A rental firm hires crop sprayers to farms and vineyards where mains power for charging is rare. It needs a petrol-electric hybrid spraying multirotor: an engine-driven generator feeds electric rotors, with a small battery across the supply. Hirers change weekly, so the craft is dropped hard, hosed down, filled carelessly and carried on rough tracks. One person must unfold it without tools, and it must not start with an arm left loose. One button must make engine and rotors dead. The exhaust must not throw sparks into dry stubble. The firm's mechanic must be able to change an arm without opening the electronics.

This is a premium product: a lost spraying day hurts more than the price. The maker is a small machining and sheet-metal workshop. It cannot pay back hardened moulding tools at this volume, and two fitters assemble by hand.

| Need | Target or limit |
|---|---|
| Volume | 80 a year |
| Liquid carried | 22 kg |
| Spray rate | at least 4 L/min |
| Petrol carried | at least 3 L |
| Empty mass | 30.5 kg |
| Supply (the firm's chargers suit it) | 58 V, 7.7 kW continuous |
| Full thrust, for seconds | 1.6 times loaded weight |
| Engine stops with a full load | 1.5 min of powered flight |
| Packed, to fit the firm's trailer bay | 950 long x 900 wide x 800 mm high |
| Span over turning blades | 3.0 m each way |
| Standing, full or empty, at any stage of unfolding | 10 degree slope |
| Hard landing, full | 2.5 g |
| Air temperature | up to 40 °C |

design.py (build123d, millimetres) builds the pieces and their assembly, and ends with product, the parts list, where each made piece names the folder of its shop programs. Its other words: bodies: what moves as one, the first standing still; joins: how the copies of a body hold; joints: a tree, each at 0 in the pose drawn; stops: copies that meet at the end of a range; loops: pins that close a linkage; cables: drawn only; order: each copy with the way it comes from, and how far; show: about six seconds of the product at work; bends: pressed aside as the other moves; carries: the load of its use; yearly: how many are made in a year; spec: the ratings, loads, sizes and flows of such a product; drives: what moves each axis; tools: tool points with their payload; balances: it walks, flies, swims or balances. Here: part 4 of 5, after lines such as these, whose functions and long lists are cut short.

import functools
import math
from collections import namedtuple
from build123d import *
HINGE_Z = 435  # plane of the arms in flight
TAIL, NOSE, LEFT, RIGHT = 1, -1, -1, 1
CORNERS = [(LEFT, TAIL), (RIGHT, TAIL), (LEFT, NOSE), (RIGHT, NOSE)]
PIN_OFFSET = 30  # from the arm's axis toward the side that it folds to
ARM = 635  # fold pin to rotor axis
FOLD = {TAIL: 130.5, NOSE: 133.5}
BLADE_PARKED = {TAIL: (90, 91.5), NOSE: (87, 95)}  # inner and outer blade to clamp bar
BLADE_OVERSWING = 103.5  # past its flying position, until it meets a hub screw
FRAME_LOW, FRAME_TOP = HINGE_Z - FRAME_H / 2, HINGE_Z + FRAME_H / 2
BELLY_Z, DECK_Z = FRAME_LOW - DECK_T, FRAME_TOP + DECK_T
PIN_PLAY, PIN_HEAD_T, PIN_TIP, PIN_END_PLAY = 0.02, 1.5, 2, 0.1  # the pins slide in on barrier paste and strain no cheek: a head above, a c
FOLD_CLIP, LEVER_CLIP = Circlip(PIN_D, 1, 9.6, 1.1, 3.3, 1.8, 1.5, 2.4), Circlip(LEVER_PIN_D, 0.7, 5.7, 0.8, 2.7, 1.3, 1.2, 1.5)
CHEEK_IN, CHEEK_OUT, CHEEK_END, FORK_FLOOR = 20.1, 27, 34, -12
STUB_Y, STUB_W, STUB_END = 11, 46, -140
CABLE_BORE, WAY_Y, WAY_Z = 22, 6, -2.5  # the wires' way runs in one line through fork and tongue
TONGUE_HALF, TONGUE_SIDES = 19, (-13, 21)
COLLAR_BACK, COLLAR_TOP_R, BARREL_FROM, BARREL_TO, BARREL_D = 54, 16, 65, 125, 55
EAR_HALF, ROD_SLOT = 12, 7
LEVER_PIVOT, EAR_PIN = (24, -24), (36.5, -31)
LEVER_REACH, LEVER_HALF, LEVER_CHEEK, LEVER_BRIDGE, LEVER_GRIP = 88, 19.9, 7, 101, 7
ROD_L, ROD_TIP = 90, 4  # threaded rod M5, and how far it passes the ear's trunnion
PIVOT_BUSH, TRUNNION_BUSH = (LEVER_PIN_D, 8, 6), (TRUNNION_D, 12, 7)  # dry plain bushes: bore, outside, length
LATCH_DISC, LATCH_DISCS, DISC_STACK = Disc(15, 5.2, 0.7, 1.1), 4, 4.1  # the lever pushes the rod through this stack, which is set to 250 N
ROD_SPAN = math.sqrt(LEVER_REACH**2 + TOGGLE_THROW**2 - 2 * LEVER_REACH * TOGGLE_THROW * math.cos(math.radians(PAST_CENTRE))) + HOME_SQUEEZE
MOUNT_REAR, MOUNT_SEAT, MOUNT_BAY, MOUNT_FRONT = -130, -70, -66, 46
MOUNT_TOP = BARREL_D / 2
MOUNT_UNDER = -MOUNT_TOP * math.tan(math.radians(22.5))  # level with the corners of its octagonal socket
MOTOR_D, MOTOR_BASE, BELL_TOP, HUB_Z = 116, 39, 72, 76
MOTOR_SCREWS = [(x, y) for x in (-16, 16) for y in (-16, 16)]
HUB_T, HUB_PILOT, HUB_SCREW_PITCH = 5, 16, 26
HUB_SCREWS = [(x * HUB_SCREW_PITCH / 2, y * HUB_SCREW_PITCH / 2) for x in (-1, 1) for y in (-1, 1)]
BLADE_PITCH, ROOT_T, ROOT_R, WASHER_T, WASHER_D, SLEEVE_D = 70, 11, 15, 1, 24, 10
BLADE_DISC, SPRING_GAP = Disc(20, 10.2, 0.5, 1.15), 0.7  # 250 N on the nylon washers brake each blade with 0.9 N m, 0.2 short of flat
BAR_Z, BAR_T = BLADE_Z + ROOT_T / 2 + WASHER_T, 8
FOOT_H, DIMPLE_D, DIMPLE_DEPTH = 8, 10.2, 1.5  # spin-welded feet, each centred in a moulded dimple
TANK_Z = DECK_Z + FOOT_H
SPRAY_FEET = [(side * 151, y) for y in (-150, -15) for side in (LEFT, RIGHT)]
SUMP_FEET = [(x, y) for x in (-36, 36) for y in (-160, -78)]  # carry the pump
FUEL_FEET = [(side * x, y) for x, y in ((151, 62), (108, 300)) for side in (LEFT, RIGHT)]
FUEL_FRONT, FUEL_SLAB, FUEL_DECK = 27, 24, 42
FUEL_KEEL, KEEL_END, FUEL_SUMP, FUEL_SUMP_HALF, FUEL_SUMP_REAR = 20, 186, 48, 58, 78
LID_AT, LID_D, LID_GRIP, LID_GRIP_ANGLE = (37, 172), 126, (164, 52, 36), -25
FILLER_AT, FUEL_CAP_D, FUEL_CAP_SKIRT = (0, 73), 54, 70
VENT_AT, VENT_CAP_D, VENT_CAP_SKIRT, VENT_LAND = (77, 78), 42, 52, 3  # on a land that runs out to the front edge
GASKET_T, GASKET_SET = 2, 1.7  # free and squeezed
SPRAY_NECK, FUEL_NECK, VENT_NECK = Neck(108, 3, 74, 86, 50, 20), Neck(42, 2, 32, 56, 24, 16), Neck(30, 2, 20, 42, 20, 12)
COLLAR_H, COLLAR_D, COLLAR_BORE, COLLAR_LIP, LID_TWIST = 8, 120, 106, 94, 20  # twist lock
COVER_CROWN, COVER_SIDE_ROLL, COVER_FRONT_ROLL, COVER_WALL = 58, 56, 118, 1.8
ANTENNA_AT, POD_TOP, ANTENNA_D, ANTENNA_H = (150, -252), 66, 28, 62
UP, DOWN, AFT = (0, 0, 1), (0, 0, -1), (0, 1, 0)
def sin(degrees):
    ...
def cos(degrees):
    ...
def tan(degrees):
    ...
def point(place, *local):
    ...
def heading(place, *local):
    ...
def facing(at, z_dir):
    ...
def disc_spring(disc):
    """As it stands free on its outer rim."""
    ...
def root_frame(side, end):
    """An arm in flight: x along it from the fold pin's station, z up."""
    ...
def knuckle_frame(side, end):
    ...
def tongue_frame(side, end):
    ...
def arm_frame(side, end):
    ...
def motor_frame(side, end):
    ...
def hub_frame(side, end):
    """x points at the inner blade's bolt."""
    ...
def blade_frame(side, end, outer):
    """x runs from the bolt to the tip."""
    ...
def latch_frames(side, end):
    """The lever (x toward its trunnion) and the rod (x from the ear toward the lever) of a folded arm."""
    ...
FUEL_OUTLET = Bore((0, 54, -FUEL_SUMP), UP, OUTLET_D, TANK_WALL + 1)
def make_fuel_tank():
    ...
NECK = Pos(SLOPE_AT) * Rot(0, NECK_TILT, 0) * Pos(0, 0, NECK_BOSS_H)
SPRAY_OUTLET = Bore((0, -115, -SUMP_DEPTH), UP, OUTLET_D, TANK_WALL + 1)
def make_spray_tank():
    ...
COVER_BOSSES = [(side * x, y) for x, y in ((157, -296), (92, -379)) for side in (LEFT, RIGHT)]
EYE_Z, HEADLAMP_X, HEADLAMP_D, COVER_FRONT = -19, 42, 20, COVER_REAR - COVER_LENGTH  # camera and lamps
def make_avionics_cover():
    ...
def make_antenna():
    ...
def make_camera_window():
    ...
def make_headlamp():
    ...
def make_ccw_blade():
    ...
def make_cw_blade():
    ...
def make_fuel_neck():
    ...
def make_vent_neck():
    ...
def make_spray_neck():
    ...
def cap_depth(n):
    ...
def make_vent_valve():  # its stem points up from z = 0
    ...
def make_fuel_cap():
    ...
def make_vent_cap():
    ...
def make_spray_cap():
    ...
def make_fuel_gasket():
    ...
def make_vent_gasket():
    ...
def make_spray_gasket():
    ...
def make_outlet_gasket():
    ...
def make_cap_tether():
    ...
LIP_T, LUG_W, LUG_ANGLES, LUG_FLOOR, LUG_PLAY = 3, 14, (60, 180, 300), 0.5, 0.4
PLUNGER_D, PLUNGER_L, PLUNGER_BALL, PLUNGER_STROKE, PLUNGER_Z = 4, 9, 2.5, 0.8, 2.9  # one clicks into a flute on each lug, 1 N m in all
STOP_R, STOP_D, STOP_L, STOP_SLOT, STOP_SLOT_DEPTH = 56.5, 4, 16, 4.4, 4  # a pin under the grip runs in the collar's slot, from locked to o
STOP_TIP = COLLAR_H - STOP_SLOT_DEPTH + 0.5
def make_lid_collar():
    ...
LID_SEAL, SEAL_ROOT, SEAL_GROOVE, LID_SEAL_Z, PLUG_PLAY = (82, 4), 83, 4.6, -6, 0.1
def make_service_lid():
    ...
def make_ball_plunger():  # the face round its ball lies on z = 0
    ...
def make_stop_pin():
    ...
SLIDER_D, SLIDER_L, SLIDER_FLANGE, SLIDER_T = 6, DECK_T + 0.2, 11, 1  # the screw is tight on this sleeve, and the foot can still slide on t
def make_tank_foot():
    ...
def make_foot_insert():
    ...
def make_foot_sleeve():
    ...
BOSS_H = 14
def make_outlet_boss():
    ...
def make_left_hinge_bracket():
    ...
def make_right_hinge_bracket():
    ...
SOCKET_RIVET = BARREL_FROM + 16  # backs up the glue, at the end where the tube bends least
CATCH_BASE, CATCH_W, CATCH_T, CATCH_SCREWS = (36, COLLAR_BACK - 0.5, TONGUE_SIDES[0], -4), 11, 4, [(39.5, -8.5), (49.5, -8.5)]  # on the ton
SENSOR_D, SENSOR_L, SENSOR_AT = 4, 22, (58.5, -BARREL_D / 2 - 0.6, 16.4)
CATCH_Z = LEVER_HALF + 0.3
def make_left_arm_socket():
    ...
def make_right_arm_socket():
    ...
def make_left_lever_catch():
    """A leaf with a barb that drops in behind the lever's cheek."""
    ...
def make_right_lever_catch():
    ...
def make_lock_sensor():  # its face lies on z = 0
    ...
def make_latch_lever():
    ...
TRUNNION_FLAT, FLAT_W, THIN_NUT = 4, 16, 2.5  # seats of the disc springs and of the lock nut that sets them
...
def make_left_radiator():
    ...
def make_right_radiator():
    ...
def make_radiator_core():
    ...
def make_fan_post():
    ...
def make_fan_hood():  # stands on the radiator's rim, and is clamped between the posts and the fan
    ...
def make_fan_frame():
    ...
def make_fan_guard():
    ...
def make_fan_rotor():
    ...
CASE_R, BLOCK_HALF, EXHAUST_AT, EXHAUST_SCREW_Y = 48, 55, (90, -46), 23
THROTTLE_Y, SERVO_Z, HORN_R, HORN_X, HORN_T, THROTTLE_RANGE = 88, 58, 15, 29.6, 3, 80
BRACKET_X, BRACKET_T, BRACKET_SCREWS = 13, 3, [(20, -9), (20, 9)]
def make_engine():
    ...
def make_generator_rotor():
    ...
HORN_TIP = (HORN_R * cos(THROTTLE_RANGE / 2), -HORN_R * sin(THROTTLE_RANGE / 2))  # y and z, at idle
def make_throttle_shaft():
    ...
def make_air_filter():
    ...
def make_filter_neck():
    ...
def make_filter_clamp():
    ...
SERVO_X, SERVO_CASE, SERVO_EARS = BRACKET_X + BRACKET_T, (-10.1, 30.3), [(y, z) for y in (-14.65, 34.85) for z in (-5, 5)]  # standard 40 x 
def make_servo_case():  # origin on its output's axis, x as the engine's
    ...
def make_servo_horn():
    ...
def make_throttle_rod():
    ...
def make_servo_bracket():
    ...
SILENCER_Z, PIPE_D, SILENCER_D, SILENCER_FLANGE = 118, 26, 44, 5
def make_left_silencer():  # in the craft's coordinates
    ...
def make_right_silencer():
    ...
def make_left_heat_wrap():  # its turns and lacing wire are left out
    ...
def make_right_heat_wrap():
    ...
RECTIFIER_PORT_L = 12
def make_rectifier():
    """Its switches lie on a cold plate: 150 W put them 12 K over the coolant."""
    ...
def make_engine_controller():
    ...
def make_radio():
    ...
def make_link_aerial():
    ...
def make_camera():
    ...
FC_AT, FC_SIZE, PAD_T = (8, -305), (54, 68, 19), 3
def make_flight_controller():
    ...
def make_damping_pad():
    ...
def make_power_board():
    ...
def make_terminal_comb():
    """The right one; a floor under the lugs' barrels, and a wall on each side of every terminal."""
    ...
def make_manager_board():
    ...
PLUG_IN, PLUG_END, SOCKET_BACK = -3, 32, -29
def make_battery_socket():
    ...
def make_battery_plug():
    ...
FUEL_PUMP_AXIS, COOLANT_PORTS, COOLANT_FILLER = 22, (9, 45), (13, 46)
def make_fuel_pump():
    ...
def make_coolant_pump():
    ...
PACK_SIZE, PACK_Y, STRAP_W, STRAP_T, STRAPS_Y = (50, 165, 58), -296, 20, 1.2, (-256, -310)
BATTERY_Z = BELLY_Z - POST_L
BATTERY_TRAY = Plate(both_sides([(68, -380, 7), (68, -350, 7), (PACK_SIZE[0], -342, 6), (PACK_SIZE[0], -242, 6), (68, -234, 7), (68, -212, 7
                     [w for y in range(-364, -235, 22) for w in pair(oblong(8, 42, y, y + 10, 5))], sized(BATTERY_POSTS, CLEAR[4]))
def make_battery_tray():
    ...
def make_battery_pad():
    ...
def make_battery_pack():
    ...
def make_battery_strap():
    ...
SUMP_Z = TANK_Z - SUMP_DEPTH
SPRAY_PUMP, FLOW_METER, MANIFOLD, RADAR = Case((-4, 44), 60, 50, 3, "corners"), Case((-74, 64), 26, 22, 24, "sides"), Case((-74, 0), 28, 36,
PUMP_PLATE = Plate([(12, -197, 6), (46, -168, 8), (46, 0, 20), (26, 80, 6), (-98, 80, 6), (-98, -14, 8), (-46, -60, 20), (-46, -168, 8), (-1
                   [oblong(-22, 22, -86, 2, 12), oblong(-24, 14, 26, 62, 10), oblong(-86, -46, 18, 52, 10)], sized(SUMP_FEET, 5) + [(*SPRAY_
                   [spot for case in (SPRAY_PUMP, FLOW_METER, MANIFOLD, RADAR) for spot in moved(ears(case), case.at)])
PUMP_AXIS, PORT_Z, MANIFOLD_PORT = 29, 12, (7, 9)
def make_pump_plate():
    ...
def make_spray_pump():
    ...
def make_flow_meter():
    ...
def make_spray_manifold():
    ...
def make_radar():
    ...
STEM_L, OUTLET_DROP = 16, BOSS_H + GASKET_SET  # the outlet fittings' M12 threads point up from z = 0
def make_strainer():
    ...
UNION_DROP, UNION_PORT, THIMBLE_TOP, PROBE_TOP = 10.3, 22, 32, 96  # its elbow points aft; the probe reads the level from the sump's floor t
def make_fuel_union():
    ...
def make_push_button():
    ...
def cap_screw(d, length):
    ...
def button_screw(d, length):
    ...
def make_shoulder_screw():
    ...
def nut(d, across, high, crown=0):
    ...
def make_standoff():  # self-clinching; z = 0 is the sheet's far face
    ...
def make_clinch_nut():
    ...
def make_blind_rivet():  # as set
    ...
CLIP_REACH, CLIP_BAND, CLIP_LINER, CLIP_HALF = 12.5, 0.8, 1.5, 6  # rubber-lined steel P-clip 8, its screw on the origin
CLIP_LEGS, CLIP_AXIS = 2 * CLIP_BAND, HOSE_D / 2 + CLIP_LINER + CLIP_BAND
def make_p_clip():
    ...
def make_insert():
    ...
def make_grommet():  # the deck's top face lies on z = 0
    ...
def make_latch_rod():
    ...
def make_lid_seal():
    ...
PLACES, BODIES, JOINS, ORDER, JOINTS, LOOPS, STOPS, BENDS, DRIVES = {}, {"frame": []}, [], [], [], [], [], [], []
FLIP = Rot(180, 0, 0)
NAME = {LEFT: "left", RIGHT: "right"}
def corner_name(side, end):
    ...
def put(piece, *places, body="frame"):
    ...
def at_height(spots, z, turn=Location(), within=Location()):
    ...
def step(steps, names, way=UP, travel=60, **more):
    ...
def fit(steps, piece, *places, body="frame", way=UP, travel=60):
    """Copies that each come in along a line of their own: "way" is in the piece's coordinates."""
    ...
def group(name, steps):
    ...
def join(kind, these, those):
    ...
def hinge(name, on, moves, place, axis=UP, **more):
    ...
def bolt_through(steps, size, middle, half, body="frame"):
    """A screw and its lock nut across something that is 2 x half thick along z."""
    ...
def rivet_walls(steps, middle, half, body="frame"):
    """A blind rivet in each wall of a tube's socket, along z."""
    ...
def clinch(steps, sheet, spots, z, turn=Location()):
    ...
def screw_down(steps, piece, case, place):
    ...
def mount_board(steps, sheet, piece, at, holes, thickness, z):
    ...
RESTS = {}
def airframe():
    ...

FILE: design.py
def power_plant():
    screw_down(ORDER, "Fuel pump", FUEL_PUMP, Pos(*FUEL_PUMP.at, BELLY_Z) * Rot(0, 180, 0))
    screw_down(ORDER, "Coolant pump", COOLANT_PUMP, Pos(*COOLANT_PUMP.at, BELLY_Z) * Rot(0, 180, 0))
    steps, engine = [], Pos(ENGINE_AT)
    throttle, servo = engine * Pos(0, THROTTLE_Y, 0), engine * Pos(0, THROTTLE_Y, SERVO_Z)
    unit = step(steps, put("Engine", engine) + put("Generator rotor", engine, body="crank") + put("Throttle shaft", throttle, body="throttle"))
    bracket = engine * Location(Plane((BRACKET_X, BLOCK_HALF, SERVO_Z), AFT, (1, 0, 0)))
    step(steps, put("Servo bracket", bracket), AFT, 30)
    fit(steps, "Screw M4x10", *[bracket * facing((BRACKET_T, y, z), (1, 0, 0)) for z, y in BRACKET_SCREWS], travel=12)
    actuator = step(steps, put("Servo case", servo) + put("Servo horn", servo, body="servo horn"), (1, 0, 0), 40)
    fit(steps, "Screw M3x6", *[servo * facing((SERVO_X + 2.5, y, z), (1, 0, 0)) for y, z in SERVO_EARS], travel=10)
    low, high = (Pos(0, *HORN_TIP) * place for place in (throttle, servo))
    fit(steps, "Throttle rod", low * Location(Plane((HORN_X + HORN_T + 0.2, 0, 0), UP, (1, 0, 0))), body="throttle rod", travel=15)
    for place, body in ((low, "throttle"), (high, "servo horn")):
        fit(steps, "Shoulder screw", place * facing((HORN_X + HORN_T, 0, 0), (1, 0, 0)), body=body, travel=10)
    band = step(steps, put("Filter clamp", engine), AFT, 25)
    neck, element = step(steps, put("Filter neck", engine) + put("Air filter", engine), AFT, 25)
    join("glue", [neck], [element])  # as sold
    join("clamp", [neck], band + unit[:1])
    hinge("crank", "frame", "crank", engine, AFT)
    hinge("throttle servo", "frame", "servo horn", servo, (1, 0, 0), range=[0, THROTTLE_RANGE])
    hinge("throttle rod", "servo horn", "throttle rod", high * Pos(HORN_X + HORN_T, 0, 0), (1, 0, 0))
    hinge("throttle", "frame", "throttle", throttle, (1, 0, 0))
    LOOPS.append({"between": ["throttle rod", "throttle"], "at": point(low, HORN_X + HORN_T, 0, 0), "axis": [1, 0, 0]})
    DRIVES.append({"joint": "crank", "by": unit[:2], "rated": 12, "peak": 13, "speed": 42000})  # 8.8 kW at 7000 rpm make 7.7 kW on the bus; loaded hover takes 7.3
    DRIVES.append({"joint": "throttle servo", "by": actuator, "rated": 0.35, "peak": 1, "speed": 400})
    fit(steps, "Engine post", *at_height(ENGINE_POSTS, ENGINE_AT[2] + ENGINE_PAD), travel=20)
    step(ORDER, group("generator set", steps), DOWN, 200)
    fit(ORDER, "Screw M6x70", *at_height(ENGINE_POSTS, CRADLE_Z + CRADLE.t), travel=80)
    for side in (LEFT, RIGHT):
        hanger = [(-side * SILENCER_HANGER[0], SILENCER_HANGER[1])]
        fit(ORDER, "Isolator", *at_height(hanger, TRAY_Z, FLIP), travel=30)
        fit(ORDER, "Lock nut M6", *at_height(hanger, TRAY_Z + TRAY_T), travel=15)
        silencer = put(f"{NAME[side].title()} silencer", Location())
        ORDER.append({"put": silencer, "path": [[0, 0, -40], [-side * 60, 0, 0], [0, 0, -250]]})
        fit(ORDER, "Screw M5x12", *at_height([(side * EXHAUST_AT[0], y) for y in (-EXHAUST_SCREW_Y, EXHAUST_SCREW_Y)], EXHAUST_AT[1] - SILENCER_FLANGE, FLIP, engine), travel=20)
        fit(ORDER, "Lock nut M6", *at_height(hanger, TRAY_Z - ISOLATOR_H - 3, FLIP), travel=15)
        wrap = put(f"{NAME[side].title()} heat wrap", Location())
        ORDER.append({"put": wrap, "in_place": "wound"})
        join("tie", wrap, silencer)


def avionics():
    steps = []
    tray = fit(steps, "Avionics tray", Pos(0, 0, DECK_Z))
    clinch(steps, tray, moved(ears(RADIO), RADIO.at), DECK_Z, FLIP)
    mount_board(steps, tray, "Manager board", MANAGER_AT, MANAGER_HOLES, MANAGER_SIZE[2], AVIONICS_Z)
    pad = fit(steps, "Damping pad", Pos(*FC_AT, AVIONICS_Z))
    join("glue", pad, tray + fit(steps, "Flight controller", Pos(*FC_AT, AVIONICS_Z + PAD_T)))
    screw_down(steps, "Radio", RADIO, Pos(*RADIO.at, AVIONICS_Z))
    step(ORDER, group("avionics", steps), UP, 40)
    fit(ORDER, "Screw M3x6", *at_height(AVIONICS_SCREWS, AVIONICS_Z), travel=12)


def battery():
    steps = []
    tray = fit(steps, "Battery tray", Pos(0, 0, BATTERY_Z - BATTERY_TRAY.t))
    join("glue", fit(steps, "Battery pad", Pos(0, PACK_Y, BATTERY_Z)), tray)
    packs = [fit(steps, "Battery pack", Pos(side * PACK_SIZE[0] / 2, PACK_Y, BATTERY_Z + PAD_T))[0] for side in (LEFT, RIGHT)]
    straps = put("Battery strap", *[Pos(0, y, BATTERY_Z) for y in STRAPS_Y])
    steps.append({"put": straps, "in_place": "wound"})
    join("tie", straps, tray + packs)
    step(ORDER, group("battery", steps), DOWN, 80)
    fit(ORDER, "Screw M4x12", *at_height(BATTERY_POSTS, BATTERY_Z - BATTERY_TRAY.t, FLIP), travel=20)
    for k, place in enumerate(at_height(SOCKETS_AT, BELLY_Z, FLIP)):
        join("press", fit(ORDER, "Battery plug", place, travel=25), [f"Battery socket-{k + 1}"])  # its contacts and latch hold it, and a hand pulls it out


def weld_on(steps, tank, piece, *places, way=UP):
    names = fit(steps, piece, *places, way=way, travel=20)
    join("weld", names, tank)  # spin-welded
    return names


def weld_feet(steps, tank, *places):
    for place in places:
        aside = []
        foot_of_tank = fit(aside, "Tank foot", place)
        join("press", fit(aside, "Foot insert", place, way=DOWN, travel=12), foot_of_tank)  # melted in
        step(steps, group(foot_of_tank[0].lower(), aside), heading(place, *UP), 20)
        join("weld", foot_of_tank, tank)


def screw_feet(feet):
    for x, y in feet:
        for piece, z in (("Foot sleeve", DECK_Z), ("Button screw M4x10", DECK_Z - SLIDER_L - SLIDER_T)):
            ORDER.append({"put": put(piece, Pos(x, y, z) * FLIP), "path": [[0, 0, -12], [math.copysign(50, x), 0, 0] if y < ENGINE_AT[1] else [0, 50, 0]]})


def close_neck(kind, n, place, vented=False):
    fit(ORDER, f"{kind} gasket", place * Pos(0, 0, n.height + (GASKET_SET - GASKET_T) / 2), travel=20)
    steps, ceiling = [] if vented else ORDER, place * Pos(0, 0, n.height + GASKET_SET)
    fit(steps, f"{kind} cap", ceiling * Pos(0, 0, -cap_depth(n)), travel=30)
    if vented:
        fit(steps, "Vent valve", ceiling, way=DOWN, travel=30)
        step(ORDER, group(f"{kind.lower()} cap", steps), heading(place, *UP), 30)


def outlet_fitting(steps, piece, outlet, travel=25):
    fit(steps, "Outlet gasket", outlet * Pos(0, 0, BOSS_H + (GASKET_SET - GASKET_T) / 2), travel=20)
    fit(steps, piece, outlet * Pos(0, 0, OUTLET_DROP) * FLIP, way=DOWN, travel=travel)


def spray_system():
    steps, place = [], Pos(0, 0, TANK_Z)
    tank, neck, outlet = fit(steps, "Spray tank", place), place * NECK, place * Pos(SPRAY_OUTLET.at) * FLIP
    weld_on(steps, tank, "Spray neck", neck)
    weld_feet(steps, tank, *at_height(SPRAY_FEET, TANK_Z, FLIP), *at_height(SUMP_FEET, SUMP_Z, FLIP))
    weld_on(steps, tank, "Outlet boss", outlet)
    for way, z in ((UP, DECK_Z), (DOWN, TANK_Z)):
        join("glue", fit(ORDER, "Spray saddle", Location(Plane((0, 0, z), (way[2], 0, 0), way)), way=way, travel=15), ["Top deck-1"])
    for name, member, way in (("Mid", MID_CROSS, -1), ("Nose", NOSE_CROSS, 1)):
        join("glue", fit(ORDER, "Well pad", Pos(0, member.y + way * BOX_W / 2, HINGE_Z) * Rot(-way * 90, 0, 0), travel=15), [f"{name} cross member-1"])
    step(ORDER, group("spray tank", steps), UP, 380)
    screw_feet(SPRAY_FEET)
    steps, top = [], SUMP_Z - FOOT_H
    fit(steps, "Pump plate", Pos(0, 0, top - PUMP_PLATE.t))
    for piece, case in (("Spray pump", SPRAY_PUMP), ("Flow meter", FLOW_METER), ("Spray manifold", MANIFOLD)):
        screw_down(steps, piece, case, Pos(*case.at, top))
    screw_down(steps, "Radar", RADAR, Pos(*RADAR.at, top - PUMP_PLATE.t) * FLIP)
    step(ORDER, group("pump set", steps), DOWN, 80)
    fit(ORDER, "Button screw M4x10", *at_height(SUMP_FEET, top - PUMP_PLATE.t, FLIP), travel=15)
    outlet_fitting(ORDER, "Strainer", outlet)
    close_neck("Spray", SPRAY_NECK, neck, vented=True)
    ORDER.append({"put": put("Cap tether", neck), "in_place": "opened"})  # stretched over the neck and the button

def fuel_system():
    steps, deck = [], TANK_Z + FUEL_DECK
    tank, outlet, lid = fit(steps, "Fuel tank", Pos(0, 0, TANK_Z)), Pos(0, 0, TANK_Z) * Pos(FUEL_OUTLET.at) * FLIP, Pos(*LID_AT, deck) * Rot(0, 0, LID_GRIP_ANGLE)
    weld_on(steps, tank, "Fuel neck", Pos(*FILLER_AT, deck))
    weld_on(steps, tank, "Vent neck", Pos(*VENT_AT, deck + VENT_LAND))
    collar = weld_on(steps, tank, "Lid collar", lid)
    weld_feet(steps, tank, *at_height(FUEL_FEET, TANK_Z, FLIP))
    weld_on(steps, tank, "Outlet boss", outlet)
    outlet_fitting(steps, "Fuel union", outlet, PROBE_TOP + 10)
    join("glue", fit(ORDER, "Fuel tank pad", Pos(0, 0, DECK_Z), travel=15), ["Top deck-1"])
    step(ORDER, group("fuel tank", steps), UP, 110)
    screw_feet(FUEL_FEET)
    steps = []
    plug = fit(steps, "Service lid", lid)
    join("press", fit(steps, "Stop pin", lid * Pos(STOP_R, 0, STOP_TIP), way=DOWN, travel=16), plug)
    steps.append({"put": put("Lid seal", lid * Pos(0, 0, LID_SEAL_Z)), "in_place": "opened"})  # stretched into its groove
    step(ORDER, group("lid", steps), UP, 30, turn={"at": lid.position, "axis": UP, "angle": LID_TWIST})
    fit(ORDER, "Ball plunger", *[lid * Rot(0, 0, a) * facing((COLLAR_BORE / 2, 0, PLUNGER_Z), (-1, 0, 0)) for a in LUG_ANGLES], way=DOWN, travel=12)
    join("snap", plug, collar)  # a bayonet, which the plungers keep from turning back
    close_neck("Fuel", FUEL_NECK, Pos(*FILLER_AT, deck))
    close_neck("Vent", VENT_NECK, Pos(*VENT_AT, deck + VENT_LAND), vented=True)


def nose_cover():
    steps, place = [], Pos(0, 0, FRAME_TOP)
    cover, pods = fit(steps, "Avionics cover", place), [(side * ANTENNA_AT[0], ANTENNA_AT[1]) for side in (LEFT, RIGHT)]
    join("press", fit(steps, "Insert", *at_height(COVER_BOSSES, FRAME_LOW, FLIP), travel=15), cover)  # melted in
    fit(steps, "Antenna", *at_height(pods, POD_TOP, within=place), travel=20)
    fit(steps, "Panel nut", *at_height(pods, POD_TOP - COVER_WALL, FLIP, place), travel=10)
    join("glue", fit(steps, "Headlamp", *[place * facing((x, COVER_FRONT + 1, EYE_Z), (0, -1, 0)) for x in (-HEADLAMP_X, HEADLAMP_X)], travel=20), cover)
    join("glue", fit(steps, "Camera window", place * facing((0, COVER_FRONT + 0.2, EYE_Z), (0, -1, 0)), travel=10), cover)
    join("glue", fit(ORDER, "Skirt gasket", Pos(0, 0, FRAME_LOW), travel=60), ["Bottom deck-1"])
    join("glue", fit(ORDER, "Seam gasket", Pos(0, 0, DECK_Z), travel=20), ["Top deck-1"])
    step(ORDER, group("cover", steps), UP, 130)
    fit(ORDER, "Button screw M4x10", *at_height(COVER_BOSSES, BELLY_Z, FLIP), travel=15)


ARMS_OUT = {f"{corner_name(*corner)} fold": FOLD[corner[1]] for corner in CORNERS}
SPIN = {corner: corner[0] * corner[1] for corner in CORNERS}  # 1 counter-clockwise from above


def propeller(side, end):
    steps, name, hub = [], corner_name(side, end), hub_frame(side, end)
    rotor = f"{name} rotor"
    fit(steps, "Rotor hub", hub * Pos(0, 0, HUB_Z), body=rotor)
    for outer, x in enumerate(BLADE_BOLTS):
        blade, place = f"{name} {('inner', 'outer')[outer]} blade", blade_frame(side, end, outer)
        fit(steps, "Blade sleeve", hub * Pos(x, 0, HUB_Z + HUB_T), body=rotor, travel=20)
        fit(steps, "Blade spring", hub * Pos(x, 0, HUB_Z + HUB_T + (SPRING_GAP - BLADE_DISC.free) / 2), body=rotor, travel=20)
        washer = fit(steps, "Friction washer", hub * Pos(x, 0, HUB_Z + HUB_T + SPRING_GAP), body=rotor, travel=20)
        leaf = fit(steps, "CCW blade" if SPIN[side, end] > 0 else "CW blade", place, body=blade, travel=40)
        fit(steps, "Friction washer", hub * Pos(x, 0, BAR_Z - WASHER_T), body=rotor, travel=20)
        hinge(blade, rotor, blade, place, (0, 0, SPIN[side, end] * (1 - 2 * outer)), range=[0, BLADE_PARKED[end][outer] + BLADE_OVERSWING], after=ARMS_OUT, holds_by=washer + leaf)
    fit(steps, "Clamp bar", hub * Pos(0, 0, BAR_Z), body=rotor, travel=20)
    fit(steps, "Button screw M6x25", *at_height([(x, 0) for x in BLADE_BOLTS], HUB_Z, FLIP, hub), body=rotor, travel=30)
    return group(f"{name} propeller", steps)


def bush_both_ends(steps, piece, holder, middle, half, body):
    join("press", fit(steps, piece, *[middle * turn * Pos(0, 0, half) for turn in (Location(), FLIP)], body=body, travel=12), holder)


def pin_in(kind, clip, place):
    fit(ORDER, f"{kind} pin", place)
    fit(ORDER, f"{kind} pin circlip", place * Pos(0, 0, -CHEEK_OUT - PIN_END_PLAY - clip.slot), way=DOWN, travel=8)


def toggle(side, end, upright):
    """The lever on its pin, and the sprung rod from its trunnion to the socket's ear."""
    steps, name, (lever, rod) = [], corner_name(side, end), latch_frames(side, end)
    lever_body, rod_body, far, above = f"{name} lever", f"{name} latch rod", rod * Pos(ROD_SPAN, 0, 0), (0, 0, -side * end)
    cheeks = fit(steps, "Latch lever", lever, body=lever_body)
    for piece, x in (("Pivot bush", 0), ("Trunnion bush", LEVER_REACH)):
        bush_both_ends(steps, piece, cheeks, lever * Pos(x, 0, 0), LEVER_HALF, lever_body)
    step(ORDER, group(lever_body, steps), heading(lever, 0, -1, 0), 40)
    pin_in("Lever", LEVER_CLIP, knuckle_frame(side, end) * Pos(LEVER_PIVOT[0], -side * LEVER_PIVOT[1]) * upright)
    fit(ORDER, "Ear trunnion", rod, body=rod_body, way=(0, 0, side), travel=28)
    fit(ORDER, "Lever trunnion", far, body=rod_body, way=above, travel=44)
    inward = far * facing((-TRUNNION_FLAT, 0, 0), (-1, 0, 0))
    for k in range(LATCH_DISCS):
        middle = inward * Pos(0, 0, (k + 0.5) * DISC_STACK / LATCH_DISCS)
        step(ORDER, put("Latch spring", middle * (Location() if k % 2 else FLIP) * Pos(0, 0, -LATCH_DISC.free / 2), body=rod_body), heading(inward, *UP), 15)
    for k in range(2):  # jammed together
        fit(ORDER, "Thin nut M5", inward * Pos(0, 0, DISC_STACK + k * THIN_NUT), body=rod_body, travel=15)
    fit(ORDER, "Latch rod", rod * facing((ROD_L - ROD_TIP, 0, 0), (1, 0, 0)), body=rod_body, travel=ROD_L)
    fit(ORDER, "Lock nut M5", far * facing((TRUNNION_FLAT, 0, 0), (1, 0, 0)), body=rod_body, travel=15)
    hinge(lever_body, "frame", lever_body, lever)
    hinge(rod_body, lever_body, rod_body, far)
    LOOPS.append({"between": [rod_body, f"{name} arm"], "at": rod.position, "axis": heading(rod, *UP)})


def speed_controller(side, end):
    """With the arm swung out, it is plugged to the lead that hangs out of its bay and screwed in from below; the nozzle follows."""
    steps, name, motor = [], corner_name(side, end), motor_frame(side, end)
    body, nozzle = f"{name} arm", motor * Pos(NOZZLE_AT, 0, LAMP_UNDER - 2)
    controller = fit(steps, "Speed controller", motor, body=body)
    join("snap", fit(steps, "Arm plug", motor, body=body, way=(-1, 0, 0), travel=15), controller)
    for names, drop in ((group(f"{name} controller", steps), 36), (put("Screw M3x10", *at_height(ESC_SCREWS, MOUNT_UNDER - ESC_PLATE, FLIP, motor), body=body), 30), (put("Nozzle", nozzle, body=body), 20),
                        (put("Tapping screw 2.9x9.5", *at_height([(0, y) for y in (-NOZZLE_SCREW_Y, NOZZLE_SCREW_Y)], -3, FLIP, nozzle), body=body), 60)):
        ORDER.append({"put": names, "path": [[round(v, 3) for v in heading(motor, 0, 0, -drop)], [side * 220, 0, 0]]})


def folding_arm(side, end, rest, bumpers):
    name, hand = corner_name(side, end), NAME[side].title()
    body, rotor, blades = f"{name} arm", f"{name} rotor", propeller(side, end)
    steps, knuckle, tongue, arm, motor, hub = [], knuckle_frame(side, end), tongue_frame(side, end), arm_frame(side, end), motor_frame(side, end), hub_frame(side, end)
    on_pin = Pos(0, -side * PIN_OFFSET)
    socket = fit(steps, f"{hand} arm socket", tongue, body=body)
    bush_both_ends(steps, "Fold bush", socket, tongue * on_pin, TONGUE_HALF, body)
    bush_both_ends(steps, "Trunnion bush", socket, tongue * Pos(EAR_PIN[0], -side * EAR_PIN[1]), EAR_HALF, body)
    join("glue", fit(steps, "Lock sensor", tongue * facing((SENSOR_AT[0], -side * SENSOR_AT[1], SENSOR_AT[2]), (0, side, 0)), body=body, travel=25), socket)
    fit(steps, f"{hand} lever catch", tongue, body=body, travel=25)
    fit(steps, "Screw M3x10", *at_height([(x, -side * y) for x, y in CATCH_SCREWS], CATCH_Z + CATCH_T, within=tongue), body=body, travel=15)
    tube = fit(steps, "Arm tube", arm, body=body, way=(1, 0, 0), travel=70)
    join("glue", tube, socket)
    rivet_walls(steps, arm * Pos(SOCKET_RIVET, 0, 0), BARREL_D / 2, body)
    for x in CLIPS_AT:
        join("clamp", fit(steps, "Hose clip", arm * Location(Plane((x, 0, 0), (0, side * end * cos(CLIP_TURN), -sin(CLIP_TURN)), (1, 0, 0))), body=body, travel=TUBE_TO + 10 - x), tube)
    join("clamp", fit(steps, "Motor mount", motor, body=body, way=(1, 0, 0), travel=70), tube)
    for x, y in PINCH_SCREWS:
        bolt_through(steps, "M4x16", motor * Pos(x, y, 0), LUG_HALF, body)
    rivet_walls(steps, motor * Pos(MOUNT_RIVET, 0, 0), MOUNT_TOP, body)
    unit = put("Motor stator", motor, body=body) + put("Motor bell", hub, body=rotor)
    step(steps, unit + put("Motor bearing", *[motor * Pos(0, 0, z) for z in BEARINGS_Z], body=body), heading(motor, *UP), 30)
    fit(steps, "Screw M4x10", *at_height(MOTOR_SCREWS, BAY_ROOF, FLIP, motor), body=body, travel=45)
    for piece in ("Lamp housing", "Lamp module", "Lamp lens"):
        fit(steps, piece, motor, body=body, way=(1, 0, 0), travel=30)
    fit(steps, "Screw M3x25", *[motor * facing((LAMP_FRONT + LENS_FLANGE, y, LAMP_Z), (1, 0, 0)) for y in (-LAMP_SCREW_Y, LAMP_SCREW_Y)], body=body, travel=30)
    step(steps, blades, heading(motor, *UP), 30)
    fit(steps, "Screw M4x12", *at_height(HUB_SCREWS, HUB_Z + HUB_T, within=hub), body=rotor, travel=30)
    step(ORDER, group(body, steps), heading(arm, 0, side * end, 0), 250)
    bracket = [f"{hand} hinge bracket-{1 if end == TAIL else 2}"]
    upright = Location() if end == TAIL else FLIP
    pin_in("Fold", FOLD_CLIP, knuckle * on_pin * upright)
    speed_controller(side, end)
    fold, first = f"{name} fold", {"after": {f"{corner_name(side, NOSE)} fold": FOLD[NOSE]}} if end == TAIL else {}
    hinge(fold, "frame", body, knuckle * on_pin, (0, 0, side), range=[0, FOLD[end]], holds_by=bumpers[:1] + tube, **first)  # stowed; in flight its toggle holds it
    toggle(side, end, upright)
    hinge(rotor, body, rotor, motor * Pos(0, 0, HUB_Z), (0, 0, SPIN[side, end]), after=ARMS_OUT)
    STOPS.extend([{"joint": fold, "at": 0, "between": tube + rest}, {"joint": fold, "at": FOLD[end], "between": socket + bracket}])
    BENDS.extend([bumper, *tube] for bumper in bumpers)
    DRIVES.append({"joint": rotor, "by": unit, "rated": 9, "peak": 15, "speed": 15600})  # 57 and 94 A; hover at 60 kg takes 7.5 N m, 47 A, at 1850 rpm


airframe()
power_plant()
avionics()
spray_system()
fuel_system()
nose_cover()
for corner in CORNERS:
    folding_arm(*corner, *RESTS[corner])
battery()


# ================================================================ cables and hoses
RED, BLACK_LEAD, GREY_LEAD, CLEAR_HOSE, COOLANT_HOSE, FUEL_HOSE = "#a5231c rubber", "black rubber", "#4a4c50 rubber", "#b9bcbc rubber", "#1d1e22 rubber", "#b89b2e rubber"
BEND = 3.3  # radius, in diameters
CABLES = []  # the ties that hold them to the frame between the clips are left out


def run(d, corners, body="frame"):
    """The points of a cable that is led straight from corner to corner and bent round each."""
    spots = [Vector(corner) for corner in corners]
    ways = [(b - a).normalized() for a, b in zip(spots, spots[1:])]
    marks = [(spots[0], ways[0])]
    for spot, before, after in zip(spots[1:], ways, ways[1:]):
        back = BEND * d * tan(before.get_angle(after) / 2)
        marks += [(spot - before * back, before), (spot + after * back, after)]
    marks.append((spots[-1], ways[-1]))
    kept = marks[:1] + [mark for last, mark in zip(marks, marks[1:]) if (mark[0] - last[0]).dot(mark[1]) > 0.5]
    return [[body, [round(v, 2) for v in spot], [round(v, 4) for v in way]] for spot, way in kept]


def lead(d, finish, *corners, body="frame", then=()):
    CABLES.append({"d": d, "finish": finish, "through": run(d, corners, body) + list(then)})


def on_board(at, spot, z):
    return (at[0] + spot[0], at[1] + spot[1], z)


PDB_TOP, MANAGER_TOP = FRAME_LOW + BOARD_LIFT + PDB_SIZE[2], AVIONICS_Z + BOARD_LIFT + MANAGER_SIZE[2]
LUG_Z, OVER_COMB, OVER_MANAGER, RAIL_LANE, PUMP_Z = PDB_TOP + 9.6, PDB_TOP + 26, MANAGER_TOP + 32, RAIL_X - 3.2, SUMP_Z - FOOT_H
LOWER_LUG, UPPER_LUG, NOSE_DUCT, TAIL_DUCT = LUG_Z - 3, LUG_Z + 4.5, NOSE_CROSS.ducts[1], TAIL_CROSS.ducts[1]


def terminal(side, row, z=LUG_Z):
    return on_board(PDB_AT, (side * TERMINAL_X, row), z)


def out_of(plug, side=RIGHT):
    """Up from a plug of the power board."""
    return [on_board(PDB_AT, (side * plug[0], plug[1]), z) for z in (PDB_TOP + 12, OVER_COMB)]


def off_manager(plug, rise=0):
    return [on_board(MANAGER_AT, MANAGER_PLUGS[plug], z) for z in (MANAGER_TOP + 10, OVER_MANAGER + rise)]


def along_frame(side, lane, y, level):
    """From y in the nose bay through the cross member, past the well, and through a rail."""
    x, z = side * (NOSE_DUCT + lane.across), HINGE_Z + lane.up
    return [(x, y, z), (x, lane.across / 2 - 198, z), (side * RAIL_LANE, -156, level), (side * RAIL_LANE, 158, level)]


def to_tail_bay(side, z, y):
    return [(side * TAIL_DUCT, 174, z), (side * TAIL_DUCT, y, z)]


def arm_wiring(side, end):
    """The three leads are laid in the open frame, and their lugs screwed down, before the top deck goes on. Their free end hangs out of the hinge in a braided sleeve;
    a cord draws its plug through the arm as that is pinned on. An arm or a controller is changed at this plug, and the bay stays shut."""
    body, root, arm, motor, fold = f"{corner_name(side, end)} arm", root_frame(side, end), arm_frame(side, end), motor_frame(side, end), -side * end
    for d, finish, lane in ((5, RED, 1), (3, GREY_LEAD, 0), (5, BLACK_LEAD, -1)):
        z, shared = 4.5 * lane, (side, end) == (LEFT, TAIL)
        start = [terminal(side, TERMINAL_ROWS[end][lane < 0], UPPER_LUG if shared else LUG_Z)] if lane else out_of(ARM_PLUGS[end], side) + [on_board(PDB_AT, (side * 70, ARM_PLUGS[end][1]), OVER_COMB)]
        y = start[-1][1]
        if end == TAIL:
            way = [*along_frame(side, DUCT_LANES[lane], y, HINGE_Z + 5 + z), point(root, -163, STUB_Y * fold, z + 1), point(root, -70, STUB_Y * fold, z)]
        else:
            corners = [(118, y), *(point(BULKHEAD, BULKHEAD_WAY, through, 0)[:2] for through in (-20, 38))]
            way = [(side * u, v, HINGE_Z + BULKHEAD_LANES[lane].up) for u, v in corners]
        mouth = z + WAY_Z * end
        inside = [point(arm, -4, WAY_Y * fold, mouth), point(arm, BARREL_TO, 7 * fold, mouth), point(arm, TUBE_TO - 120, 7 * fold, z + LEAD_Z)]
        ends = [point(motor, x, 0, z + LEAD_Z) for x in (MOUNT_REAR, ARM_PLUG_BACK)]
        lead(d, finish, *start, *way, point(root, -50, WAY_Y * fold, mouth), point(root, FORK_FLOOR + 10, WAY_Y * fold, mouth), then=run(d, inside + ends, body))
    x, y, z = SENSOR_AT
    behind = [point(tongue_frame(side, end), x, -side * (y + SENSOR_L + k), z) for k in (0, 8)]
    lead(2, GREY_LEAD, *behind, point(arm, BARREL_TO, 0, 4 * end), *(point(motor, at, -SENSOR_WAY * fold, up) for at, up in ((MOUNT_REAR, LEAD_Z), (ARM_SOCKET_FACE - 2, LEAD_Z), (ESC_BACK + 1, 0))), body=body)
    for across in (-4, 0, 4):  # phases
        lead(3.5, BLACK_LEAD, point(motor, PHASE_HOLE_X, across, MOUNT_UNDER + 14), point(motor, PHASE_HOLE_X, across, STACK_Z - 2), body=body)
    lead(2, GREY_LEAD, point(motor, 28, 0, MOUNT_UNDER + 14), point(motor, 28, 0, LAMP_Z + 1.5), point(motor, LAMP_FRONT - 5, 0, LAMP_Z), body=body)


def spray_hose(side, end):
    root, arm, fold = root_frame(side, end), arm_frame(side, end), -side * end
    x, y = MANIFOLD.at[0] + side * MANIFOLD_PORT[0], MANIFOLD.at[1] + end * MANIFOLD_PORT[1]
    lane, level = side * (RAIL_BOLT_X - CLIP_REACH), BELLY_Z - CLIP_AXIS
    rise = [(x, y, PUMP_Z + MANIFOLD.h + 14), (x, y, PUMP_Z + 70), (lane, y + 4 * end, PUMP_Z + 110), (lane, y + 4 * end, level)]
    clip = (-fold * HOSE_OFF * cos(CLIP_TURN), -HOSE_OFF * sin(CLIP_TURN))
    outer = [point(arm, 66, -22 * fold, -40.5), point(arm, 130, -22 * fold, -34), *(point(arm, at, *clip) for at in (CLIPS_AT[0] - 22, CLIPS_AT[1] + 16)), point(arm, ARM + MOUNT_REAR + 8, -20 * fold, -40),
             *(point(arm, ARM + at, 0, LAMP_UNDER - 2 + NOZZLE_INLET[2]) for at in (-30, NOZZLE_AT + NOZZLE_INLET[0]))]
    lead(HOSE_D, CLEAR_HOSE, *rise, (lane, 146 if end == TAIL else -125, level), point(root, -78, 46 * fold, -42), point(root, -38, -6 * fold, -44), point(root, -20, -8 * fold, -44), then=run(HOSE_D, outer, f"{corner_name(side, end)} arm"))


def supply_wiring():
    flank = RECTIFIER.at[0] - RECTIFIER.w / 2
    for finish, row, lane, way in zip((RED, BLACK_LEAD), TERMINAL_ROWS[TAIL], DUCT_FLOOR[LEFT], (1, -1)):
        start = terminal(LEFT, row, LOWER_LUG)
        lead(8, finish, start, *along_frame(LEFT, lane, start[1], FRAME_LOW + 9.8 + 4.1 * way), *to_tail_bay(LEFT, HINGE_Z + 4.2 * way, RECTIFIER.at[1] - RECTIFIER.l / 2))
    for k in range(3):  # the generator's phases
        x, y, z = -62 - 7 * k, 302 + 7 * k, ENGINE_AT[2] + 7 * k
        lead(6, BLACK_LEAD, (-56, ENGINE_AT[1] - 68, z), (-56, 103, z), (x, 103, 384), (x, 232, 384), (-108, y, 384), (-108, y, 428), (flank, y, 428))
    for side in (LEFT, RIGHT):
        x, inner = side * BATTERY_SOCKET.at[0], side * (BATTERY_SOCKET.at[0] - BATTERY_SOCKET.w / 2)
        to_pack = lambda y: [(x, y, BELLY_Z - PLUG_END), (x, y, BATTERY_Z + 8), (side * PACK_SIZE[0], y, BATTERY_Z + 8)]
        for row, finish in zip(TERMINAL_ROWS["pack"], (RED, BLACK_LEAD)[::side]):
            start = terminal(side, row)
            lead(8, finish, start, (inner, *start[1:]))
            lead(8, finish, *to_pack(start[1]))
        y = BATTERY_SOCKET.at[1]  # each pack's data and stop line
        lead(3, GREY_LEAD, *out_of(PACK_PLUG), (side * 14, y, OVER_COMB), (side * 62, y, OVER_COMB), (inner, y, LUG_Z + 3))
        lead(3, GREY_LEAD, *to_pack(y))
    for d, low, high, y in ((3.5, MANAGER_FEED, "supply", -274), (3, BUS_PLUG, "bus", -286)):
        lead(d, GREY_LEAD, *out_of(low), (-29, y, OVER_COMB), (-29, y, OVER_MANAGER), *reversed(off_manager(high)))
    for plug, side, ends in ((PUMP_PLUG, RIGHT, [(124, -160, PUMP_Z + 80), (124, SPRAY_PUMP.at[1], PUMP_Z + 80), *((*SPRAY_PUMP.at, PUMP_Z + z) for z in (80, 51))]),
                             (SENSOR_PLUG, LEFT, [(-104, -190, PUMP_Z + 40), (-70, -190, PUMP_Z - 12), (-RADAR.w / 2, RADAR.at[1], PUMP_Z - 12)])):
        gland = BELLY_GLANDS[side > 0]
        lead(GLAND_LEAD, GREY_LEAD, *out_of(plug), (*gland, OVER_COMB), (*gland, 385), (side * 104, -190, 350), *ends)
    lead(3, GREY_LEAD, (-RADAR.w / 2, -154, PUMP_Z - 12), (-60, -140, PUMP_Z - 12), *((-56, 34, PUMP_Z + z) for z in (-12, 40)), (*FLOW_METER.at, PUMP_Z + 40), (*FLOW_METER.at, PUMP_Z + FLOW_METER.h))
    lead(3, GREY_LEAD, (0, RADAR.at[1] + RADAR.l / 2, PUMP_Z - 12), (0, SPRAY_OUTLET.at[1] - 14, PUMP_Z - 14))  # level sensor

def engine_wiring():
    flank, z = IGNITION.at[0] + IGNITION.w / 2, FRAME_LOW + 11
    engine, stop = DUCT_FLOOR[RIGHT]
    over = [(43, -276, OVER_MANAGER + 6), (43, -276, OVER_COMB)]
    lead(engine.d, GREY_LEAD, *off_manager("engine", 6), *over, *along_frame(RIGHT, engine, -276, FRAME_LOW + 13.9), *to_tail_bay(RIGHT, HINGE_Z - 3, IGNITION.at[1] - IGNITION.l / 2))
    x, y = SWITCHES[0]  # the main stop button's second contact, to the packs
    lead(stop.d, GREY_LEAD, *out_of(STOP_PLUG), (18, -270, OVER_COMB), (62, -270, OVER_COMB), *along_frame(RIGHT, stop, -270, FRAME_LOW + 5.7), (74, 158, FRAME_LOW + 7), (74, 158, 402),
         (-70, y + 2, 402), (-150, y + 2, 386), (x, y + 2, 386), (x, y + 2, FRAME_LOW - 16))
    drop = lambda y, to: [(flank, y, z), (103, y, z), (103, y, to)]
    across = [(72, 228, 399), (-72, 228, 399)]
    for side, y in ((RIGHT, 276), (LEFT, 281)):  # ignition
        lead(4, RED, *drop(y, 345 if side == RIGHT else 398), *across * (side == LEFT), (side * 138, 200, ENGINE_AT[2] + 8), (side * 138, ENGINE_AT[1] + 9, ENGINE_AT[2]))
    for y, button in zip((286, 290), SWITCHES):
        lead(3, GREY_LEAD, *drop(y, 402), (76, 202, 405), (-70, 202, 405), (-70, button[1] - 6, 402), (-150, button[1] - 6, 386), *((button[0], button[1] - 2, z) for z in (386, FRAME_LOW - 16)))
    lead(3, GREY_LEAD, *drop(294, 391), (FUEL_PUMP.at[0] + 15, 294, 391))
    lead(3, GREY_LEAD, *drop(298, 340), (20, 284, 340), (4, 284, 344), (4, ENGINE_AT[1] + THROTTLE_Y + SERVO_CASE[1], 344))
    lead(3, GREY_LEAD, *drop(302, 258), (60, 252, 258), (7, 252, 262))  # injector
    lead(3, GREY_LEAD, *drop(318, 346), (50, 250, 372), (50, ENGINE_AT[1] + BLOCK_HALF, 372))  # crank pickup and coolant temperature
    lead(3, GREY_LEAD, *drop(272, 396), (80, 208, 396), (22, 186, 398), (22, FUEL_OUTLET.at[1], 398), (9.5, FUEL_OUTLET.at[1], TANK_Z - FUEL_SUMP - OUTLET_DROP - 3))  # fuel level
    lead(5, GREY_LEAD, (RECTIFIER.at[0] + RECTIFIER.w / 2, IGNITION.at[1], z), (flank - IGNITION.w, IGNITION.at[1], z))  # start command, and 58 V for the fans
    lead(3, GREY_LEAD, *drop(306, 402), (90, 342, 402), (COOLANT_PUMP.at[0] + 10, 342, 398), (COOLANT_PUMP.at[0] + 6, COOLANT_PUMP.at[1] + 19, 394))
    for side, y in ((RIGHT, 310), (LEFT, 314)):  # fans
        edge, level = side * (-RADIATOR_AT[0] - RADIATOR_W / 2), TRAY_Z + TRAY_T + RADIATOR_T + 8
        lead(3, GREY_LEAD, *drop(y, level), *[(-100, 300, level)] * (side == LEFT), (edge - side * 14, 226, level), (edge - side * 14, RADIATOR_AT[1], level + HOOD_H), (edge, RADIATOR_AT[1], level + HOOD_H))


def engine_hoses():
    (x, y), z = FUEL_PUMP.at, BELLY_Z - FUEL_PUMP_AXIS
    lead(7, FUEL_HOSE, (0, FUEL_OUTLET.at[1] + UNION_PORT, z), (0, 192, z), (x, 226, z), (x, y - 44, z))
    lead(7, FUEL_HOSE, (x, y + 44, z), (x, y + 68, z), (x, y + 68, 216), (0, 252, 216), (0, 252, ENGINE_AT[2] - 48))
    (x, y), z, jacket, low = COOLANT_PUMP.at, BELLY_Z - COOLANT_PORTS[1], ENGINE_AT[2] + 8, TRAY_Z + TRAY_T + RADIATOR_T / 2
    for side in (LEFT, RIGHT):
        hot, cold = ((side * (-RADIATOR_AT[0] - RADIATOR_W / 2 - PORT_L), RADIATOR_AT[1] + at, low) for at in RADIATOR_PORTS)
        lead(11, COOLANT_HOSE, (x + side * 34, y - COOLANT_PORTS[0], z), (side * 85, y - COOLANT_PORTS[0], z), (side * 68, 250, jacket), (side * 68, 200, jacket))
        lead(11, COOLANT_HOSE, (side * 104, 200, jacket), (side * 104, 256, jacket), (side * 120, hot[1], low), hot)
        back, under = (x + side * 34, y + COOLANT_PORTS[0], z), FRAME_LOW + FOOT_PAD - RECTIFIER_PORT_L
        if side == RIGHT:
            lead(11, COOLANT_HOSE, cold, (side * 160, cold[1], low), (side * 86, back[1], low), (side * 86, *back[1:]), back)
        else:
            inlet, outlet = COLD_PLATE_PORTS
            lead(11, COOLANT_HOSE, cold, (side * 160, cold[1], low), (*inlet, low), (*inlet, under))
            lead(11, COOLANT_HOSE, (*outlet, under), (*outlet, z), back)
    (x, y), z, port = SPRAY_PUMP.at, PUMP_Z + PUMP_AXIS, PUMP_Z + PORT_Z
    lead(10, CLEAR_HOSE, *((at, SPRAY_OUTLET.at[1], SUMP_Z - OUTLET_DROP - 20) for at in (31, 92)), (92, y - 12, z), (x + 62, y - 12, z))
    (across, along), turn = FLOW_METER.at, FLOW_METER.at[1] + 54
    lead(HOSE_D, CLEAR_HOSE, (x + 62, y + 12, z), (x + 90, y + 12, z), (x + 90, turn, port), (across, turn, port), (across, along + 25, port))
    lead(HOSE_D, CLEAR_HOSE, (across, along - 25, port), (across, MANIFOLD.at[1] + 32, port))


def avionics_wiring():
    (x, y), z = FC_AT, AVIONICS_Z + PAD_T + 9
    front, rear = y - FC_SIZE[1] / 2 + 2, y + FC_SIZE[1] / 2 - 2
    lead(3, GREY_LEAD, *off_manager("controller", -6), (-24, -259, OVER_MANAGER - 6), (x - 14, -259, z), (x - 14, rear, z))
    lead(3, GREY_LEAD, (x + 14, front, z), (x + 14, front - 16, z), (46, front - 16, z), (42, -300, z), (RADIO.at[0] - RADIO.w / 2, -300, z))
    lead(3, GREY_LEAD, (x - 6, front, z), (x - 6, -351, z), (0, -340, 441), (0, CAMERA.at[1] + CAMERA.l / 2, 441))
    for side in (LEFT, RIGHT):
        stud = (side * ANTENNA_AT[0], ANTENNA_AT[1])
        lead(2.5, BLACK_LEAD, (x + side * 4, rear, z), (x + side * 4, -259, z), (x + side * 34, -259, 486), (side * 110, -259, 486), (*stud, 490), (*stud, FRAME_TOP + POD_TOP - 10))
        aerial, socket = AERIALS[side > 0], (RADIO.at[0] + side * 14, RADIO.at[1] - RADIO.l / 2, AVIONICS_Z + 10)
        lead(2.5, BLACK_LEAD, (*aerial, BELLY_Z + 10), (*aerial, socket[2]), (socket[0], aerial[1] - 4, socket[2]), socket)
        lead(2, RED, *off_manager("lamps", -6), (-34, -346, 482), (side * 30, -356, 468), (side * 30, -356, 446), (side * HEADLAMP_X, -364, FRAME_TOP + EYE_Z), (side * HEADLAMP_X, COVER_FRONT + 16, FRAME_TOP + EYE_Z))


for corner in CORNERS:
    arm_wiring(*corner)
    spray_hose(*corner)
supply_wiring()
engine_wiring()
engine_hoses()
avionics_wiring()


def copies(piece, shape):
    return [place * shape for place in PLACES[piece]]


if __name__ == "__main__":
    assembly = Compound(children=[
        *copies("Bottom deck", make_bottom_deck()),  # Bottom deck
        *copies("Standoff", make_standoff()),  # Standoff
        *copies("Spring pin", make_spring_pin()),  # Spring pin
        *copies("Power board", make_power_board()),  # Power board
        *copies("Terminal comb", make_terminal_comb()),  # Terminal comb
        *copies("Grommet", make_grommet()),  # Grommet
        *copies("Left rail", make_left_rail()),  # Left rail
        *copies("Rail grommet", make_rail_grommet()),  # Rail grommet
        *copies("Right rail", make_right_rail()),  # Right rail
        *copies("Mid cross member", make_mid_cross_member()),  # Mid cross member
        *copies("Tail cross member", make_tail_cross_member()),  # Tail cross member
        *copies("Nose cross member", make_nose_cross_member()),  # Nose cross member
        *copies("Duct liner", make_duct_liner()),  # Duct liner
        *copies("Crush sleeve", make_crush_sleeve()),  # Crush sleeve
        *copies("Left hinge bracket", make_left_hinge_bracket()),  # Left hinge bracket
        *copies("Right hinge bracket", make_right_hinge_bracket()),  # Right hinge bracket
        *copies("Deck spacer", make_deck_spacer()),  # Deck spacer
        *copies("Isolator", make_isolator()),  # Isolator
        *copies("Engine cradle", make_engine_cradle()),  # Engine cradle
        *copies("Rectifier", make_rectifier()),  # Rectifier
        *copies("Engine controller", make_engine_controller()),  # Engine controller
        *copies("Camera", make_camera()),  # Camera
        *copies("Battery socket", make_battery_socket()),  # Battery socket
        *copies("Stop button", make_push_button()),  # Stop button
        *copies("Link aerial", make_link_aerial()),  # Link aerial
        *copies("Top deck", make_top_deck()),  # Top deck
        *copies("Hose P-clip", make_p_clip()),  # Hose P-clip
        *copies("Landing hoop", make_landing_hoop()),  # Landing hoop
        *copies("Skid shoe", make_skid_shoe()),  # Skid shoe
        *copies("Tray clamp", make_tray_clamp()),  # Tray clamp
        *copies("Tail leg socket", make_tail_leg_socket()),  # Tail leg socket
        *copies("Mirrored tray clamp", make_mirrored_tray_clamp()),  # Mirrored tray clamp
        *copies("Nose leg socket", make_nose_leg_socket()),  # Nose leg socket
        *copies("Radiator tray", make_radiator_tray()),  # Radiator tray
        *copies("Left radiator", make_left_radiator()),  # Left radiator
        *copies("Radiator core", make_radiator_core()),  # Radiator core
        *copies("Fan post", make_fan_post()),  # Fan post
        *copies("Fan hood", make_fan_hood()),  # Fan hood
        *copies("Fan frame", make_fan_frame()),  # Fan frame
        *copies("Fan rotor", make_fan_rotor()),  # Fan rotor
        *copies("Fan guard", make_fan_guard()),  # Fan guard
        *copies("Right radiator", make_right_radiator()),  # Right radiator
        *copies("Battery post", make_battery_post()),  # Battery post
        *copies("Fuel pump", make_fuel_pump()),  # Fuel pump
        *copies("Coolant pump", make_coolant_pump()),  # Coolant pump
        *copies("Engine", make_engine()),  # Engine
        *copies("Generator rotor", make_generator_rotor()),  # Generator rotor
        *copies("Throttle shaft", make_throttle_shaft()),  # Throttle shaft
        *copies("Servo bracket", make_servo_bracket()),  # Servo bracket
        *copies("Servo case", make_servo_case()),  # Servo case
        *copies("Servo horn", make_servo_horn()),  # Servo horn
        *copies("Throttle rod", make_throttle_rod()),  # Throttle rod
        *copies("Air filter", make_air_filter()),  # Air filter
        *copies("Filter neck", make_filter_neck()),  # Filter neck
        *copies("Filter clamp", make_filter_clamp()),  # Filter clamp
        *copies("Engine post", make_engine_post()),  # Engine post
        *copies("Left silencer", make_left_silencer()),  # Left silencer
        *copies("Left heat wrap", make_left_heat_wrap()),  # Left heat wrap
        *copies("Right silencer", make_right_silencer()),  # Right silencer
        *copies("Right heat wrap", make_right_heat_wrap()),  # Right heat wrap
        *copies("Avionics tray", make_avionics_tray()),  # Avionics tray
        *copies("Manager board", make_manager_board()),  # Manager board
        *copies("Damping pad", make_damping_pad()),  # Damping pad
        *copies("Flight controller", make_flight_controller()),  # Flight controller
        *copies("Radio", make_radio()),  # Radio
        *copies("Spray tank", make_spray_tank()),  # Spray tank
        *copies("Spray saddle", make_spray_saddle()),  # Spray saddle
        *copies("Well pad", make_well_pad()),  # Well pad
        *copies("Fuel tank pad", make_fuel_tank_pad()),  # Fuel tank pad
        *copies("Spray neck", make_spray_neck()),  # Spray neck
        *copies("Tank foot", make_tank_foot()),  # Tank foot
        *copies("Foot insert", make_foot_insert()),  # Foot insert
        *copies("Foot sleeve", make_foot_sleeve()),  # Foot sleeve
        *copies("Outlet boss", make_outlet_boss()),  # Outlet boss
        *copies("Pump plate", make_pump_plate()),  # Pump plate
        *copies("Spray pump", make_spray_pump()),  # Spray pump
        *copies("Flow meter", make_flow_meter()),  # Flow meter
        *copies("Spray manifold", make_spray_manifold()),  # Spray manifold
        *copies("Radar", make_radar()),  # Radar
        *copies("Outlet gasket", make_outlet_gasket()),  # Outlet gasket
        *copies("Strainer", make_strainer()),  # Strainer
        *copies("Spray gasket", make_spray_gasket()),  # Spray gasket
        *copies("Spray cap", make_spray_cap()),  # Spray cap
        *copies("Vent valve", make_vent_valve()),  # Vent valve
        *copies("Cap tether", make_cap_tether()),  # Cap tether
        *copies("Fuel tank", make_fuel_tank()),  # Fuel tank
        *copies("Fuel neck", make_fuel_neck()),  # Fuel neck
        *copies("Vent neck", make_vent_neck()),  # Vent neck
        *copies("Lid collar", make_lid_collar()),  # Lid collar
        *copies("Fuel union", make_fuel_union()),  # Fuel union
        *copies("Service lid", make_service_lid()),  # Service lid
        *copies("Lid seal", make_lid_seal()),  # Lid seal
        *copies("Stop pin", make_stop_pin()),  # Stop pin
        *copies("Ball plunger", make_ball_plunger()),  # Ball plunger
        *copies("Fuel gasket", make_fuel_gasket()),  # Fuel gasket
        *copies("Fuel cap", make_fuel_cap()),  # Fuel cap
        *copies("Vent gasket", make_vent_gasket()),  # Vent gasket
        *copies("Vent cap", make_vent_cap()),  # Vent cap
        *copies("Avionics cover", make_avionics_cover()),  # Avionics cover
        *copies("Camera window", make_camera_window()),  # Camera window
        *copies("Skirt gasket", make_skirt_gasket()),  # Skirt gasket
        *copies("Seam gasket", make_seam_gasket()),  # Seam gasket
        *copies("Bulkhead", make_bulkhead()),  # Bulkhead
        *copies("Bulkhead gasket", make_bulkhead_gasket()),  # Bulkhead gasket
        *copies("Bulkhead grommet", make_bulkhead_grommet()),  # Bulkhead grommet
        *copies("Left duct grommet", make_left_duct_grommet()),  # Left duct grommet
        *copies("Right duct grommet", make_right_duct_grommet()),  # Right duct grommet
        *copies("Bay vent", make_bay_vent()),  # Bay vent
        *copies("Insert", make_insert()),  # Insert
        *copies("Antenna", make_antenna()),  # Antenna
        *copies("Headlamp", make_headlamp()),  # Headlamp
        *copies("Left upper rest", make_left_upper_rest()),  # Left upper rest
        *copies("Bumper", make_bumper()),  # Bumper
        *copies("Right upper rest", make_right_upper_rest()),  # Right upper rest
        *copies("Left lower rest", make_left_lower_rest()),  # Left lower rest
        *copies("Right lower rest", make_right_lower_rest()),  # Right lower rest
        *copies("Rotor hub", make_rotor_hub()),  # Rotor hub
        *copies("Blade sleeve", make_blade_sleeve()),  # Blade sleeve
        *copies("Blade spring", disc_spring(BLADE_DISC)),  # Blade spring
        *copies("Friction washer", make_friction_washer()),  # Friction washer
        *copies("CW blade", make_cw_blade()),  # CW blade
        *copies("Clamp bar", make_clamp_bar()),  # Clamp bar
        *copies("Left arm socket", make_left_arm_socket()),  # Left arm socket
        *copies("Fold bush", make_fold_bush()),  # Fold bush
        *copies("Trunnion bush", plain_bush(*TRUNNION_BUSH)),  # Trunnion bush
        *copies("Lock sensor", make_lock_sensor()),  # Lock sensor
        *copies("Left lever catch", make_left_lever_catch()),  # Left lever catch
        *copies("Arm tube", make_arm_tube()),  # Arm tube
        *copies("Hose clip", make_hose_clip()),  # Hose clip
        *copies("Motor mount", make_motor_mount()),  # Motor mount
        *copies("Motor stator", make_motor_stator()),  # Motor stator
        *copies("Motor bell", make_motor_bell()),  # Motor bell
        *copies("Motor bearing", make_motor_bearing()),  # Motor bearing
        *copies("Speed controller", make_speed_controller()),  # Speed controller
        *copies("Lamp housing", make_lamp_housing()),  # Lamp housing
        *copies("Lamp module", make_lamp_module()),  # Lamp module
        *copies("Lamp lens", make_lamp_lens()),  # Lamp lens
        *copies("Nozzle", make_nozzle()),  # Nozzle
        *copies("Fold pin", make_fold_pin()),  # Fold pin
        *copies("Fold pin circlip", circlip(FOLD_CLIP)),  # Fold pin circlip
        *copies("Lever pin circlip", circlip(LEVER_CLIP)),  # Lever pin circlip
        *copies("Arm plug", make_arm_plug()),  # Arm plug
        *copies("Latch lever", make_latch_lever()),  # Latch lever
        *copies("Pivot bush", plain_bush(*PIVOT_BUSH)),  # Pivot bush
        *copies("Lever pin", make_lever_pin()),  # Lever pin
        *copies("Ear trunnion", make_ear_trunnion()),  # Ear trunnion
        *copies("Lever trunnion", make_lever_trunnion()),  # Lever trunnion
        *copies("Latch spring", disc_spring(LATCH_DISC)),  # Latch spring
        *copies("Latch rod", make_latch_rod()),  # Latch rod
        *copies("CCW blade", make_ccw_blade()),  # CCW blade
        *copies("Right arm socket", make_right_arm_socket()),  # Right arm socket
        *copies("Right lever catch", make_right_lever_catch()),  # Right lever catch
        *copies("Battery tray", make_battery_tray()),  # Battery tray
        *copies("Battery pad", make_battery_pad()),  # Battery pad
        *copies("Battery pack", make_battery_pack()),  # Battery pack
        *copies("Battery strap", make_battery_strap()),  # Battery strap
        *copies("Battery plug", make_battery_plug()),  # Battery plug
        *copies("Clinch nut", make_clinch_nut()),  # Clinch nut
        *copies("Screw M3x6", cap_screw(3, 6)),  # Screw M3x6
        *copies("Lock nut M6", nut(6, 10, 5.2, 7)),  # Lock nut M6
        *copies("Screw M3x8", cap_screw(3, 8)),  # Screw M3x8
        *copies("Panel nut", nut(12, 14, 2.5)),  # Panel nut
        *copies("Screw M4x50", cap_screw(4, 50)),  # Screw M4x50
        *copies("Screw M4x55", cap_screw(4, 55)),  # Screw M4x55
        *copies("Lock nut M4", nut(4, 7, 3.2, 5)),  # Lock nut M4
        *copies("Blind rivet", make_blind_rivet()),  # Blind rivet
        *copies("Screw M4x16", cap_screw(4, 16)),  # Screw M4x16
        *copies("Screw M4x8", cap_screw(4, 8)),  # Screw M4x8
        *copies("Screw M5x55", cap_screw(5, 55)),  # Screw M5x55
        *copies("Screw M4x10", cap_screw(4, 10)),  # Screw M4x10
        *copies("Shoulder screw", make_shoulder_screw()),  # Shoulder screw
        *copies("Screw M6x70", cap_screw(6, 70)),  # Screw M6x70
        *copies("Screw M5x12", cap_screw(5, 12)),  # Screw M5x12
        *copies("Button screw M4x10", button_screw(4, 10)),  # Button screw M4x10
        *copies("Button screw M6x25", button_screw(6, 25)),  # Button screw M6x25
        *copies("Screw M3x10", cap_screw(3, 10)),  # Screw M3x10
